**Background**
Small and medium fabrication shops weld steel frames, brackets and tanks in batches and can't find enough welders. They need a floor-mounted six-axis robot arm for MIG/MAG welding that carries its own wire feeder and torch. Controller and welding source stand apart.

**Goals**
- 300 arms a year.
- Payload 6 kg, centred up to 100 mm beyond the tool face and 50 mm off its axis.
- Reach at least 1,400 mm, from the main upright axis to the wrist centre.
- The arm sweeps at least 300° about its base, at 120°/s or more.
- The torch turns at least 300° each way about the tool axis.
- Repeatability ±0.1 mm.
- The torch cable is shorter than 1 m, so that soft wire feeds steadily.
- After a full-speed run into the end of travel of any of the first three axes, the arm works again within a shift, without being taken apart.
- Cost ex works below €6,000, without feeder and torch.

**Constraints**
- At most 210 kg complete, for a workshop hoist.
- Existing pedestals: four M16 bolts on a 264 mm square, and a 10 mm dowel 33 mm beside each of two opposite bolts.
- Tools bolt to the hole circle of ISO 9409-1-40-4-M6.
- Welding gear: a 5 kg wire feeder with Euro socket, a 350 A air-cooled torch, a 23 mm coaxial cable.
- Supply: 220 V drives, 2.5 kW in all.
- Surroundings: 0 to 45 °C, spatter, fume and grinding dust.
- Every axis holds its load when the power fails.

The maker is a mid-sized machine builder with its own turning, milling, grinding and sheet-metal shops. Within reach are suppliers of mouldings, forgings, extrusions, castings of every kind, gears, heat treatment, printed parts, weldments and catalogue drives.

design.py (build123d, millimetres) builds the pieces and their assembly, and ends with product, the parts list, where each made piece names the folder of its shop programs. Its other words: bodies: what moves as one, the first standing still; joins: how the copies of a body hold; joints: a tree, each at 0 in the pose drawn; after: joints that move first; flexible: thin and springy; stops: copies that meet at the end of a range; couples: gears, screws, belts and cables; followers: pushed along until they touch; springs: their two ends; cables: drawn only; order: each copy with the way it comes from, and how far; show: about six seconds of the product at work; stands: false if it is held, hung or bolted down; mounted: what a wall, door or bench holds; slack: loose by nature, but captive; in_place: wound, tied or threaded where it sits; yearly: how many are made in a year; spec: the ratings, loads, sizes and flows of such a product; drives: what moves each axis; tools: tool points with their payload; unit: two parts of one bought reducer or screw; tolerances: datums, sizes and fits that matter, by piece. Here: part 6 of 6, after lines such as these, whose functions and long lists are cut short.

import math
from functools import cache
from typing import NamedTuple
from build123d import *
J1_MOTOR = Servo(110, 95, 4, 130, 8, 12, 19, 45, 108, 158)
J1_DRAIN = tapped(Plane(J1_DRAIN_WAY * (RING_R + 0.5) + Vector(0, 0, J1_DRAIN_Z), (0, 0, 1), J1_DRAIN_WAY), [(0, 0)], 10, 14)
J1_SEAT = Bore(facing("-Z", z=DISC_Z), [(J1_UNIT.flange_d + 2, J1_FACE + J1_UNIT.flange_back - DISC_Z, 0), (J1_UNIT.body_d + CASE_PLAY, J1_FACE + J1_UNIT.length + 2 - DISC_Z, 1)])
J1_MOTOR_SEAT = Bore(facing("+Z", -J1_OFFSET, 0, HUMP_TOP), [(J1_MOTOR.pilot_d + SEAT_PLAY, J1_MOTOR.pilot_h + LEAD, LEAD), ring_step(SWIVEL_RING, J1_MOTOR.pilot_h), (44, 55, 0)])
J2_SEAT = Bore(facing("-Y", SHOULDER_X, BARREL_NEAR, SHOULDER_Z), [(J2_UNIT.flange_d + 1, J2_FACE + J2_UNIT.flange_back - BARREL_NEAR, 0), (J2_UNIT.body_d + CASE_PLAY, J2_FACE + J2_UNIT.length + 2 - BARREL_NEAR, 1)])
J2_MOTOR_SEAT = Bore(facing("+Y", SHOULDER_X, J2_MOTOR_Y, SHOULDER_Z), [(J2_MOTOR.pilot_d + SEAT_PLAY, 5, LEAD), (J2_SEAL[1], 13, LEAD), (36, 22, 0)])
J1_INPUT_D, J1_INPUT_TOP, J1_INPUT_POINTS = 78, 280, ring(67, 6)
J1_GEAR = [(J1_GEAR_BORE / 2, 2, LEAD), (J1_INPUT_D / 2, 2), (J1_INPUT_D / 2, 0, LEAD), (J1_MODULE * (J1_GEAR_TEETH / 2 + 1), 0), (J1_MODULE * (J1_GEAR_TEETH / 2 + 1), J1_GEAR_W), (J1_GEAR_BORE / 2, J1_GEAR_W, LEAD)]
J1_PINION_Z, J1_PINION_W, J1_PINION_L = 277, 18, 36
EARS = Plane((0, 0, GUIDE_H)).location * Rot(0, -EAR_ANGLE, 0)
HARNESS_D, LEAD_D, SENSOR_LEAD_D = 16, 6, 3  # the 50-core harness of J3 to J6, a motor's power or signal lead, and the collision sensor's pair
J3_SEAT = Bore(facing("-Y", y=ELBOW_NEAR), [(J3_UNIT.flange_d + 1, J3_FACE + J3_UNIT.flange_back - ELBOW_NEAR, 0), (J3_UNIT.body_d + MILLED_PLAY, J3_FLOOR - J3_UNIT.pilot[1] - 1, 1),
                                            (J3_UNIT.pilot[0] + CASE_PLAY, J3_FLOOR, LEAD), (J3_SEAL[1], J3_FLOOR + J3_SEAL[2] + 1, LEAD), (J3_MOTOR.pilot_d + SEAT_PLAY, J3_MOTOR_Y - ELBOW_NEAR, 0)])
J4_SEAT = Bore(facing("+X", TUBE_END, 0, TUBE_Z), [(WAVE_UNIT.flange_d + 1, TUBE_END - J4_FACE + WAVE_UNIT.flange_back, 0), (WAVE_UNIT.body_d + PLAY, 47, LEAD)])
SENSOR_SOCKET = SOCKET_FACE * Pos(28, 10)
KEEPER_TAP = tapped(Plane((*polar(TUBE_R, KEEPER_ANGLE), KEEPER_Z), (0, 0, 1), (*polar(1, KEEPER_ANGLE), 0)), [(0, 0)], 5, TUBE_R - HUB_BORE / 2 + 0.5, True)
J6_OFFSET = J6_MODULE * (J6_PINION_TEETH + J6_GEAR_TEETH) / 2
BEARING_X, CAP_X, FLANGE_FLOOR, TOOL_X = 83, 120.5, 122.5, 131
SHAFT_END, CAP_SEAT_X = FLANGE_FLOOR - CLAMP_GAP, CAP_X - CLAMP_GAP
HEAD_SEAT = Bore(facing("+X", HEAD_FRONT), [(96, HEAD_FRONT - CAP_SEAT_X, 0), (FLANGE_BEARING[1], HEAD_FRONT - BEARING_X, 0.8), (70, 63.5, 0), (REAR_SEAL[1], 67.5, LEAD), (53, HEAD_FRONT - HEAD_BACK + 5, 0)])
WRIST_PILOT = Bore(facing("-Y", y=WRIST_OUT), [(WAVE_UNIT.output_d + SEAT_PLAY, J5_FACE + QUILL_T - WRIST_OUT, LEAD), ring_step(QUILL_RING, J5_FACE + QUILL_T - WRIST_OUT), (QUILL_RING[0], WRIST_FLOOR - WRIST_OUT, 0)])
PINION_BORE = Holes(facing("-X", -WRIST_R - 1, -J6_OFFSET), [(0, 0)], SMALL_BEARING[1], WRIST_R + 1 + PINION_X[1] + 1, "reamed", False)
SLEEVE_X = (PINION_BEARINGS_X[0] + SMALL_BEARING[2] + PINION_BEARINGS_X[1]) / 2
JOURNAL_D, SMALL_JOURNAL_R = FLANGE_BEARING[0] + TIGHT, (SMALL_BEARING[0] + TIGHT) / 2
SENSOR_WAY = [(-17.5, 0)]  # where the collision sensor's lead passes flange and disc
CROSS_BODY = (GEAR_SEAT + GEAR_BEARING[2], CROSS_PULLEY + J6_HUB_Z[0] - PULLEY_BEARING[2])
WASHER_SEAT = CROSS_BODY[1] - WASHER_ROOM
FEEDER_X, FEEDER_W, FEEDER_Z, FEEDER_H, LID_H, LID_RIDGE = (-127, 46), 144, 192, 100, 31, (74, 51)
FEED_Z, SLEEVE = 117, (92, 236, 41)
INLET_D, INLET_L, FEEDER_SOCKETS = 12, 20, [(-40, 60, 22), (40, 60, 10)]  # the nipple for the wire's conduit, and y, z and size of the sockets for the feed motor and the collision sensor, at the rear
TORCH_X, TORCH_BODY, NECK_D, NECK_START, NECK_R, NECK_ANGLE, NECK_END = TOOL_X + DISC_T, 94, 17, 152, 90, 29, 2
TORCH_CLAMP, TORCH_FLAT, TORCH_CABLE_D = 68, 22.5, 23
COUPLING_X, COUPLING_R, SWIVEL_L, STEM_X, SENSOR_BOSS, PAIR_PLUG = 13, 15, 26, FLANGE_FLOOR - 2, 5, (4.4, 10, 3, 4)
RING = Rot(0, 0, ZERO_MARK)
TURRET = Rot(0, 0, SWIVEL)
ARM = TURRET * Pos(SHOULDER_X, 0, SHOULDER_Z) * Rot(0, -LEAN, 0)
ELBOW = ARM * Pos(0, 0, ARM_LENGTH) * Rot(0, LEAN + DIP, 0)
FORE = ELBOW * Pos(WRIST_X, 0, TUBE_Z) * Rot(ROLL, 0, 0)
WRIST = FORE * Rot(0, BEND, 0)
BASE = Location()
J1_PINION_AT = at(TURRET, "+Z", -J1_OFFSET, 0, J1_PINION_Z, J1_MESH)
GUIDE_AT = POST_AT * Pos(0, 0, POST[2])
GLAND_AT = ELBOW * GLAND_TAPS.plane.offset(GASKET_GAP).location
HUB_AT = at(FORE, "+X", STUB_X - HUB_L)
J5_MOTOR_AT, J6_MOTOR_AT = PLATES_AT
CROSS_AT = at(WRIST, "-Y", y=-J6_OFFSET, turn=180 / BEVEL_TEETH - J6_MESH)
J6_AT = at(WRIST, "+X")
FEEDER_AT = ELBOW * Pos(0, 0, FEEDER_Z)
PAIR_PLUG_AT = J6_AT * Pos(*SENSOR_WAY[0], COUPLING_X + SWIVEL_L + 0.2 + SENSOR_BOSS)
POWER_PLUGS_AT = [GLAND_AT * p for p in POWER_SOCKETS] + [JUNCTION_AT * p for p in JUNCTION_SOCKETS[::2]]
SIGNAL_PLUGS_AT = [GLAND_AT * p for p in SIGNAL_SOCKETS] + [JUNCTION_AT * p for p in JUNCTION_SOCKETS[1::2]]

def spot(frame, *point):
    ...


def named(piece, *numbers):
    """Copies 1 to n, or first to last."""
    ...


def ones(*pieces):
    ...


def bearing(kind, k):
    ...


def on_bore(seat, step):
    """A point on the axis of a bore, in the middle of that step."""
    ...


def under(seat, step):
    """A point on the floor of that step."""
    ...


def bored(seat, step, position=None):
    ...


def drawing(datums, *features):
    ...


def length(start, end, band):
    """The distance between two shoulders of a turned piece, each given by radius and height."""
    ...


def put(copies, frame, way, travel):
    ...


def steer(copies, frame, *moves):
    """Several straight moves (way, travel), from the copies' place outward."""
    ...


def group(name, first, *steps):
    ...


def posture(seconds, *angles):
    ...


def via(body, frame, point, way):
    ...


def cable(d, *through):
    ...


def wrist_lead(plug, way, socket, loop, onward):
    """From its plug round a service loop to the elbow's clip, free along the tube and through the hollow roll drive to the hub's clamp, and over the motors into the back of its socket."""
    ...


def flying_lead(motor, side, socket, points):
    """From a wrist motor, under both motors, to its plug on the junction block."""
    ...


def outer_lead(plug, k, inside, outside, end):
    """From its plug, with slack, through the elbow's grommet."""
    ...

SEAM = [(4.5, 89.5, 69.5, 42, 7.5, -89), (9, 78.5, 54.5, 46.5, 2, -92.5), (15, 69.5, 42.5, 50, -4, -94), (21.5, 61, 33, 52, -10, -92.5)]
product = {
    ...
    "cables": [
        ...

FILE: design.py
        wrist_lead(POWER_PLUGS_AT[1], 1, 2, [(-281, -29, 112, -0.8, 0.6, -0.05), (-299, -1, 115, 0.05, 1, 0.2), (-281, 22, 122, 0.95, 0.28, 0.2)],
                   [(-295, -14, 27, 0.8, -0.4, 0.5), (-245, -46, 34, 0.75, -0.6, -0.15), (-209, -80, 26, 0.65, -0.75, -0.1), (-126, -105, 43, 0.95, 0.25, -0.25)]),
        wrist_lead(SIGNAL_PLUGS_AT[1], 0, 3, [(-278, -30, 138, -0.85, 0.45, 0.15), (-298, -2, 138, 0, 1, -0.1), (-283, 21, 135, 0.9, 0.4, -0.1)],
                   [(-295, -3, 28, 0.85, -0.3, 0.5), (-244, -34, 37, 0.75, -0.65, -0.1), (-206, -73, 23, 0.55, -0.75, -0.35), (-108, -109, 43, 0.9, 0.4, -0.25)]),
        flying_lead(J5_MOTOR_AT, 1, 0, [(-207, -64, -30, 0.45, -0.9, 0.05), (-155, -101, -42, 0.9, 0, 0.4)]),
        flying_lead(J5_MOTOR_AT, -1, 1, [(-195, -77, -23, 0.7, -0.7, 0.1), (-139, -97, -42, 0.95, -0.15, 0.35)]),
        flying_lead(J6_MOTOR_AT, 1, 2, [(-211, -82, -23, 0.2, -0.95, 0.15), (-125, -104, -43, 0.9, 0.25, 0.3)]),
        flying_lead(J6_MOTOR_AT, -1, 3, [(-205, -77, -25, 0.6, -0.65, 0.5), (-108, -109, -43, 0.9, 0.4, 0.25)]),
        outer_lead(GLAND_AT * SENSOR_SOCKET, 2, [(-201, -25, 125, 0.75, 0.3, 0.55), (-91, -8, 144, -0.1, 0.9, -0.45)], (-162, 67, 205, -0.3, -0.5, 0.8), via("elbow", FEEDER_AT, (FEEDER_X[0] - 12, *FEEDER_SOCKETS[1][:2]), (1, 0, 0))),
        cable(SENSOR_LEAD_D, via("flange", PAIR_PLUG_AT, (0, 0, PAIR_PLUG[1]), (0, 0, 1)), via("flange", J6_AT * Rot(0, 0, 35), (*SENSOR_WAY[0], 88), (0, 0, 1)), *(via("flange", J6_AT, (*SENSOR_WAY[0], x), (0, 0, 1)) for x in (STEM_X, TORCH_X))),
        cable(TORCH_CABLE_D, via("elbow", FEEDER_AT, (SLEEVE[1] - 12, 0, FEED_Z), (1, 0, 0)), via("elbow", FEEDER_AT, (350, 0, FEED_Z + 6), (1, 0, 0.06)), via("elbow", FEEDER_AT, (435, 0, FEED_Z - 7), (1, 0, -0.48)),
              via("wrist", WRIST, (-60, 0, 5), (1, 0, -0.07)), via("cable swivel", WRIST, (COUPLING_X, 0, 0), (1, 0, 0))),
    ],
    # The O-rings of the reducers and of the bearing cap are stretched into their grooves ("opened"), and the endless belts are slipped over their pulleys and tensioned at the motor plates ("wound").
    # Each belt is hooked behind its outer flange and slides onto the open side of its other pulley, so J5's goes on before the J6 pulley covers that side.
    # The J2 and J3 input gears come with their reducers, but are screwed to the motors' shafts on the bench and go in and out with the motors.
    # The reducers of J1 to J4 take their dowels on the bench, under a press, before they go into their housings; J5's is pressed into the bare wrist body.
    # The stop pins of shoulder and elbow are pressed into the bare castings, down to the floors of their seats.
    # Base, ring and turret are joined upside down on a turning fixture, where the swivel's screws and guard tube go in from above.
    # The wrist leads are threaded with the hub and clamped there before the forearm goes on; the gland is closed last, its plugs put in outside, on their service loops.
    "order": [
        {"put": ["Base-1"]}, put(ones("Earth lug"), BASE, "-Z", 10), put(ones("Earth screw"), BASE, "-Z", 25),
        put(named("Panel gasket", 2), BASE, "+Y", 10), put(named("Panel washer", 8), BASE, "+Y", 10),
        put(ones("Connector plate"), BASE, "+Y", 20), put(ones("Harness connector"), BASE, "+Y", 40), put(named("Connector screw", 4), BASE, "+Y", 40),
        group("battery door", ones("Battery door"), put(named("Standoff", 4), BASE, "+Y", 15), put(ones("Battery board"), BASE, "-Y", 15), put(named("Board screw", 4), BASE, "-Y", 15)),
        put(["@battery door"], BASE, "+Y", 30), put(named("Panel screw", 8), BASE, "+Y", 20),
        put(ones("Link dowel"), BASE, "+Z", 15), put(ones("Swivel ring"), BASE, "+Z", 20), put([*named("Ring screw", 8), "Swivel O-ring-1", "Port O-ring-5"], BASE, "+Z", 55),
        put(ones("Drain plug"), RING * J1_DRAIN.plane.location, "+Z", 15),
        group("J1 reducer", ones("J1 reducer case", "J1 reducer carrier", "J1 reducer input"), {"put": ones("J1 O-ring"), "in_place": "opened"},
              put(ones("J1 centre gear"), BASE, "+Z", 20), put(named("Centre gear screw", 6), BASE, "+Z", 25), put(["Link dowel-4"], BASE, "-Z", 15)),
        group("shoulder stop", ones("Shoulder stop pin"), put(ones("Shoulder buffer"), TURRET, "+Y", 75)),
        group("turret", ones("Turret"), put(["@shoulder stop"], TURRET, "-Y", 65), put(["@J1 reducer"], BASE, "-Z", 90), put(named("J1 case screw", 8), BASE, "-Z", 50)),
        put(["@turret"], BASE, "+Z", 30), put([*named("J1 output screw", 8), "Swivel O-ring-2"], BASE, "-Z", 50),
        group("stop pin", ones("Swivel stop pin"), put(ones("Swivel buffer"), BASE, "+Z", 80)), put(["@stop pin"], BASE, "-Z", 30), put(ones("Swivel stop screw"), BASE, "+Z", 25),
        put(ones("J1 guard tube"), BASE, "-Z", 160), put([*named("Guard tube screw", 4), "Edge ring-1"], BASE, "-Z", 25), put(["J1 seal-1", "Swivel O-ring-3", *named("Grease plug", 5, 6)], BASE, "+Z", 20),
        put(ones("Cable clamp"), BASE, "+Z", 10), put(ones("Cable insert"), BASE, "+Z", 25), put(ones("Cable clamp lid"), BASE, "+Z", 10), put(named("Cable clamp screw", 2), BASE, "+Z", 40),
        group("J1 motor", ones("J1 motor", "J1 motor rotor"), put(ones("J1 pinion"), BASE, "-Z", 50), put(ones("Pinion set screw"), J1_PINION_AT, "+Y", 10)),
        put(["@J1 motor"], BASE, "+Z", 60), put([*named("Main motor screw", 4), "Lifting eye-1", "Harness post-1"], BASE, "+Z", 30),
        put(ones("Post screw"), BASE, "+Z", 75), put(ones("Harness guide"), BASE, "+Z", 10), put(named("Guide screw", 2), BASE, "+Z", 20),
        put(ones("Guide ball"), GUIDE_AT, "-Y", 25), put(ones("Guide clamp screw"), GUIDE_AT * EARS, "+Z", 20),
        group("J2 reducer", ones("J2 reducer case", "J2 reducer carrier", "J2 reducer input"), {"put": ones("J2 O-ring"), "in_place": "opened"}, put(["Link dowel-2"], TURRET, "-Y", 15)),
        put(["@J2 reducer"], TURRET, "-Y", 90), put(named("J2 case screw", 12), TURRET, "-Y", 50), put(["Input seal-1"], TURRET, "+Y", 80),
        put(ones("J2 motor", "J2 motor rotor"), TURRET, "+Y", 110), put(named("Main motor screw", 5, 8), TURRET, "+Y", 80), put(ones("J2 input screw"), TURRET, "-Y", 75),
        group("upper arm", ones("Upper arm"), put([*named("Core plug", 2), *named("Centre O-ring", 2), *named("Port O-ring", 4)], ARM, "+Y", 30)),
        put(["@upper arm"], ARM, "-Y", 30), put([*named("J2 output screw", 6), *named("Grease plug", 2)], ARM, "-Y", 100),
        group("J3 reducer", ones("J3 reducer case", "J3 reducer carrier", "J3 reducer input"), {"put": ones("J3 O-ring"), "in_place": "opened"}, put(["Link dowel-3"], ELBOW, "-Y", 15)),
        group("J4 shaft", ones("J4 motor shaft"), put(ones("J4 motor rotor"), ELBOW, "-X", 65), put(bearing("Rotor", 1), ELBOW, "-X", 45)),
        group("J4 motor", ones("J4 motor housing"), put(bearing("Drive", 1), ELBOW, "-X", 50), put(ones("J4 motor"), ELBOW, "-X", 45), put(["@J4 shaft"], ELBOW, "-X", 80), put(ones("J4 motor seal"), ELBOW, "+X", 30),
              put(ones("Wave generator"), ELBOW, "+X", 25), put(ones("J4 motor shield"), ELBOW, "-X", 45)),
        group("J4 drive", ones("Wave reducer case", "Wave reducer output"), put(["Small dowel-1"], ELBOW, "+X", 10), put(ones("J4 nose seal", "J4 O-ring"), ELBOW, "-X", 30), put(["@J4 motor"], ELBOW, "-X", 30),
              put(named("J4 motor screw", 4), ELBOW, "-X", 70), put(ones("J4 brake", "J4 brake hub"), ELBOW, "-X", 35), put(ones("J4 encoder", "J4 encoder ring"), ELBOW, "-X", 15), put(named("J4 brake screw", 3), ELBOW, "-X", 40)),
        group("J4 hub", ones("J4 hub"), put(ones("J4 guard tube"), ELBOW, "-X", 15), put(ones("J4 tube bush"), ELBOW, "-X", 15), put(["Small dowel-2"], ELBOW, "+X", 10)),

        group("elbow stop", ones("Elbow stop pin"), put(ones("Elbow buffer"), ELBOW, "+Y", 75)),
        group("elbow", ones("Elbow housing"), put(["@elbow stop"], ELBOW, "-Y", 65), put(ones("J3 input seal"), ELBOW, "-Y", 70), put(["@J3 reducer"], ELBOW, "-Y", 75), put(named("J3 case screw", 12), ELBOW, "-Y", 45),
              put(ones("J3 motor", "J3 motor rotor"), ELBOW, "+Y", 100), put(named("J3 motor screw", 4), ELBOW, "+Y", 75), put(ones("J3 input screw"), ELBOW, "-Y", 65), put(ones("Grommet"), ELBOW, "+Y", 15),
              put(["@J4 drive"], ELBOW, "+X", 135), put(named("Wave case screw", 8), ELBOW, "+X", 30), put(["@J4 hub"], ELBOW, "+X", 145), put(named("Wave output screw", 6), ELBOW, "+X", 50),
              put(ones("Lead insert", "Hub gasket"), ELBOW, "+X", 35), put(ones("Lead clamp"), ELBOW, "+X", 35), put(named("Lead clamp screw", 2), ELBOW, "+X", 45),
              put(ones("Lead clip"), ELBOW, "-Y", 120), put(ones("Lead clip screw"), ELBOW, "-Y", 125)),
        put(["@elbow"], ELBOW, "+Y", 20), put([*named("J3 output screw", 6), *named("Grease plug", 3, 4)], ARM, "-Y", 75),
        put(["Earth lug-2"], ARM, "-Y", 30), put(["Earth screw-2"], ARM, "-Y", 40),
        put(named("Saddle pad", 2), ARM, "-Y", 35), put(named("Harness saddle", 2), ARM, "-Y", 35), put(named("Saddle screw", 4), ARM, "-Y", 60), put(ones("Guard plate"), ARM, "-Y", 65), put(named("Guard plate screw", 2), ARM, "-X", 20),
        put(ones("Forearm"), FORE, "+X", 35), put(named("Hub screw", 2), HUB_AT, "-Y", 50), put(ones("Hub keeper screw"), HUB_AT * KEEPER_TAP.plane.location, "+Z", 20),
        put(ones("Junction block"), FORE, "-Y", 45), put(named("Junction screw", 2), FORE, "-Y", 50),
        put(ones("J5 reducer case", "J5 reducer output", "J5 reducer input"), FORE, "+Y", 45), put(named("Wave case screw", 9, 16), FORE, "+Y", 30),
        put(ones("J5 pulley"), FORE, "-Y", 15), put(named("J5 pulley screw", 4), FORE, "-Y", 20),
        group("cross shaft", ones("Cross shaft"), put(bearing("Gear", 1), FORE, "+Y", 25), put(["Gear shim-1"], FORE, "+Y", 20), put(["Mitre gear-1"], FORE, "+Y", 20), put(["Gear washer-1"], FORE, "+Y", 5),
              put(["Gear screw-1"], FORE, "+Y", 12)),
        group("quill", ones("Quill"), put(ones("Cross shaft seal"), FORE, "+Y", 15), put(["@cross shaft"], FORE, "+Y", 75), put(ones("Wave washer"), FORE, "-Y", 20),
              put(bearing("Pulley", 1), FORE, "-Y", 20), put(ones("J6 key"), CROSS_AT, "+X", 5)),
        put(["@quill"], FORE, "+Y", 65), put(ones("Quill O-ring"), FORE, "+Y", 30),
        group("pinion", ones("J6 pinion shaft"), put(bearing("Small", 1), WRIST, "-X", 55), put(["Gear spacer-2", "Pinion sleeve-1"], WRIST, "-X", 50), put(bearing("Pinion", 1), WRIST, "-X", 35),
              put(["Gear spacer-1"], WRIST, "-X", 30), put(["Gear shim-2"], WRIST, "-X", 20)),
        group("split gear", ones("J6 split gear"), put(["J6 gear pin-2"], WRIST, "+X", 10)),
        group("J6 shaft", ones("J6 hollow shaft"), put(["J6 gear pin-1"], WRIST, "-X", 25), put(["Small dowel-4"], WRIST, "+X", 10), put(ones("J6 gear spring"), WRIST, "-X", 20), put(["@split gear"], WRIST, "-X", 25),
              put(ones("J6 circlip"), WRIST, "-X", 12)),
        group("cap", ones("Bearing cap"), put(ones("J6 front seal"), WRIST, "+X", 12), {"put": ones("Cap O-ring"), "in_place": "opened"}),
        group("wrist", ones("Wrist body"), put(["Small dowel-3"], WRIST, "-Y", 15), put(["@pinion"], WRIST, "-X", 130), put(ones("Sleeve set screw"), WRIST, "-Y", 10),
              steer(["Mitre gear-2"], WRIST, ("-X", 16), ("+Y", 35)),
              put(["Gear washer-2"], WRIST, "-X", 60), put(["Gear screw-2"], WRIST, "-X", 65), put(ones("Wrist plug"), WRIST, "-X", 15), put(["Grease plug-7"], WRIST, "-Z", 15),
              put(ones("J6 rear seal"), WRIST, "+X", 75), put(["@J6 shaft"], WRIST, "+X", 75), put(bearing("Flange", 1), WRIST, "+X", 50), put(ones("Inner spacer", "Bearing spacer"), WRIST, "+X", 40),
              put(bearing("Flange", 2), WRIST, "+X", 30), put(["@cap"], WRIST, "+X", 15), put(named("Cap screw", 6), WRIST, "+X", 20),
              put(ones("Tool flange"), WRIST, "+X", 20), put(named("Flange screw", 4), WRIST, "+X", 20)),
        put(["@wrist"], WRIST, "+Y", 40), put(named("J5 output screw", 6), WRIST, "+Y", 65), put(ones("Lid O-ring"), WRIST, "+Y", 5), put(ones("Wrist lid"), WRIST, "+Y", 10), put(named("Lid screw", 4), WRIST, "+Y", 15),
        *[step for k, axis, place in ((2, "J6", J6_MOTOR_AT), (1, "J5", J5_MOTOR_AT)) for step in (
            group(f"{axis} motor", ones(f"{axis} motor", f"{axis} motor rotor"), put([f"Motor plate-{k}"], FORE, "-Y", 30), put(named("Wrist motor screw", 4 * k - 3, 4 * k), FORE, "+Y", 15),
                  put(ones(f"{axis} motor pulley"), FORE, "-Y", 25), put([f"Pulley set screw-{k}"], place, "+Y", 8)),
            put([f"@{axis} motor"], FORE, "-Y", 160))],
        put(named("Motor plate washer", 4), FORE, "-Y", 30), put(named("Motor plate screw", 4), FORE, "-Y", 40),
        steer(named("Power plug", 5, 6) + named("Signal plug", 5, 6), FORE, ("-Z", 11), ("-Y", 40)),
        {"put": ones("J5 belt"), "in_place": "wound"},
        put(ones("J6 pulley"), FORE, "-Y", 20), put(["Gear washer-3"], FORE, "-Y", 10), put(["Gear screw-3"], FORE, "-Y", 15),
        {"put": ones("J6 belt"), "in_place": "wound"},
        put(ones("Cover gasket"), FORE, "-Y", 20), put(ones("Beam cover"), FORE, "-Y", 20), put(named("Cover screw", 6), FORE, "-Y", 30),
        put(named("Feeder spacer", 2), ELBOW, "+Z", 10), put(ones("Feeder plate"), ELBOW, "+Z", 10), put(["Feeder pad screw-1", *named("Feeder plate screw", 2)], ELBOW, "+Z", 30),
        put(ones("Feeder case", "Feed drive", "Feeder gas nut"), ELBOW, "+Z", 30), put(ones("Feeder lid"), ELBOW, "+Z", 45),
        *(steer(named("Feeder screw", 4)[k::2], ELBOW, ("-Z", 18), (side, 40)) for k, side in enumerate(("-Y", "+Y"))),
        group("gland", ones("Gland cover"), put(ones("Harness breakout"), ELBOW, "+Y", 50), put([*named("Power plug", 4), *named("Signal plug", 4), "Sensor plug-1"], ELBOW, "+Y", 15)),
        put(ones("Gland gasket"), ELBOW, "-Y", 10), put(["@gland"], ELBOW, "-Y", 50), put(named("Gland screw", 4), ELBOW, "-Y", 20),
        put(ones("Tool dowel"), WRIST, "+X", 10), put(ones("Insulating disc"), WRIST, "+X", 18), put(ones("Torch body"), WRIST, "+X", 35), put(named("Torch bush", 4), WRIST, "+X", 130), put(named("Torch screw", 4), WRIST, "+X", 160),
        put(ones("Torch neck", "Gas nozzle", "Contact tip"), WRIST, "+X", 25),
        put(ones("Torch cable coupling", "Torch cable swivel"), WRIST, "-X", 75), steer(ones("Torch sensor plug"), WRIST, ("+X", 4.5), ("+Z", 7), ("-X", 5), ("+Z", 60)), put(ones("Torch cable plug"), ELBOW, "+X", 25),
    ],
    "show": [
        posture(1.4, -2, 98, 91, 32, 19.5, -78), posture(0.4, 0, 104, 91, 36, 14, -83),
        *[{**posture(0.7, *angles), "steady": True} for angles in SEAM],
        posture(0.4, 20, 52, 34, 34, -4, -74), posture(1, 0, 0, 0, 0, 0, 0),
    ],
    # Seats that set a gear mesh are held true to each other; lengths that bearings are clamped or sprung over are held to a tenth.
    "tolerances": {
        "Turret": drawing([under(J2_SEAT, 0), on_bore(J2_SEAT, 1)], bored(J2_SEAT, 1), bored(J2_MOTOR_SEAT, 0, 0.05), bored(J1_SEAT, 1, 0.06), bored(J1_MOTOR_SEAT, 0, 0.05)),
        "J1 centre gear": drawing([spot(BASE, 30, 10, J1_GEAR[0][1])], {"at": [0, 0, 1], "d": J1_INPUT_D, "size": "H6", "ra": 0.8}),
        "J1 pinion": drawing([[14, 0, J1_PINION_L]], {"at": [0, 0, J1_PINION_W / 2], "d": J1_MOTOR.shaft_d, "size": "H6", "ra": 0.8}),
        "Elbow housing": drawing([under(J3_SEAT, 0), on_bore(J3_SEAT, 2)], bored(J3_SEAT, 2), bored(J3_SEAT, 4, 0.05), bored(J4_SEAT, 1)),
        "Wrist body": drawing([under(HEAD_SEAT, 1), on_bore(HEAD_SEAT, 1)], bored(HEAD_SEAT, 1), {"at": under(HEAD_SEAT, 0), "place": 0.1}, bored(WRIST_PILOT, 0, 0.05),
                              {"at": [SLEEVE_X + 8, -J6_OFFSET, 0], "d": PINION_BORE.size, "size": "H7", "position": 0.05, "ra": 1.6}),
        "J6 hollow shaft": length((JOURNAL_D / 2 + 0.4, BEARING_X), (26, SHAFT_END), 0.1),
        "Cross shaft": length((5.3, CROSS_BODY[0]), (5.3, CROSS_BODY[1]), 0.1),
        "Quill": length((10.4, CROSS_BODY[0]), (7, WASHER_SEAT), 0.1),
    },
    "stands": False,
    "mounted": ["Base-1"],
    "spec": {"grams": 187000, "volts": 220, "watts": 2500, "celsius": [0, 45]},
}
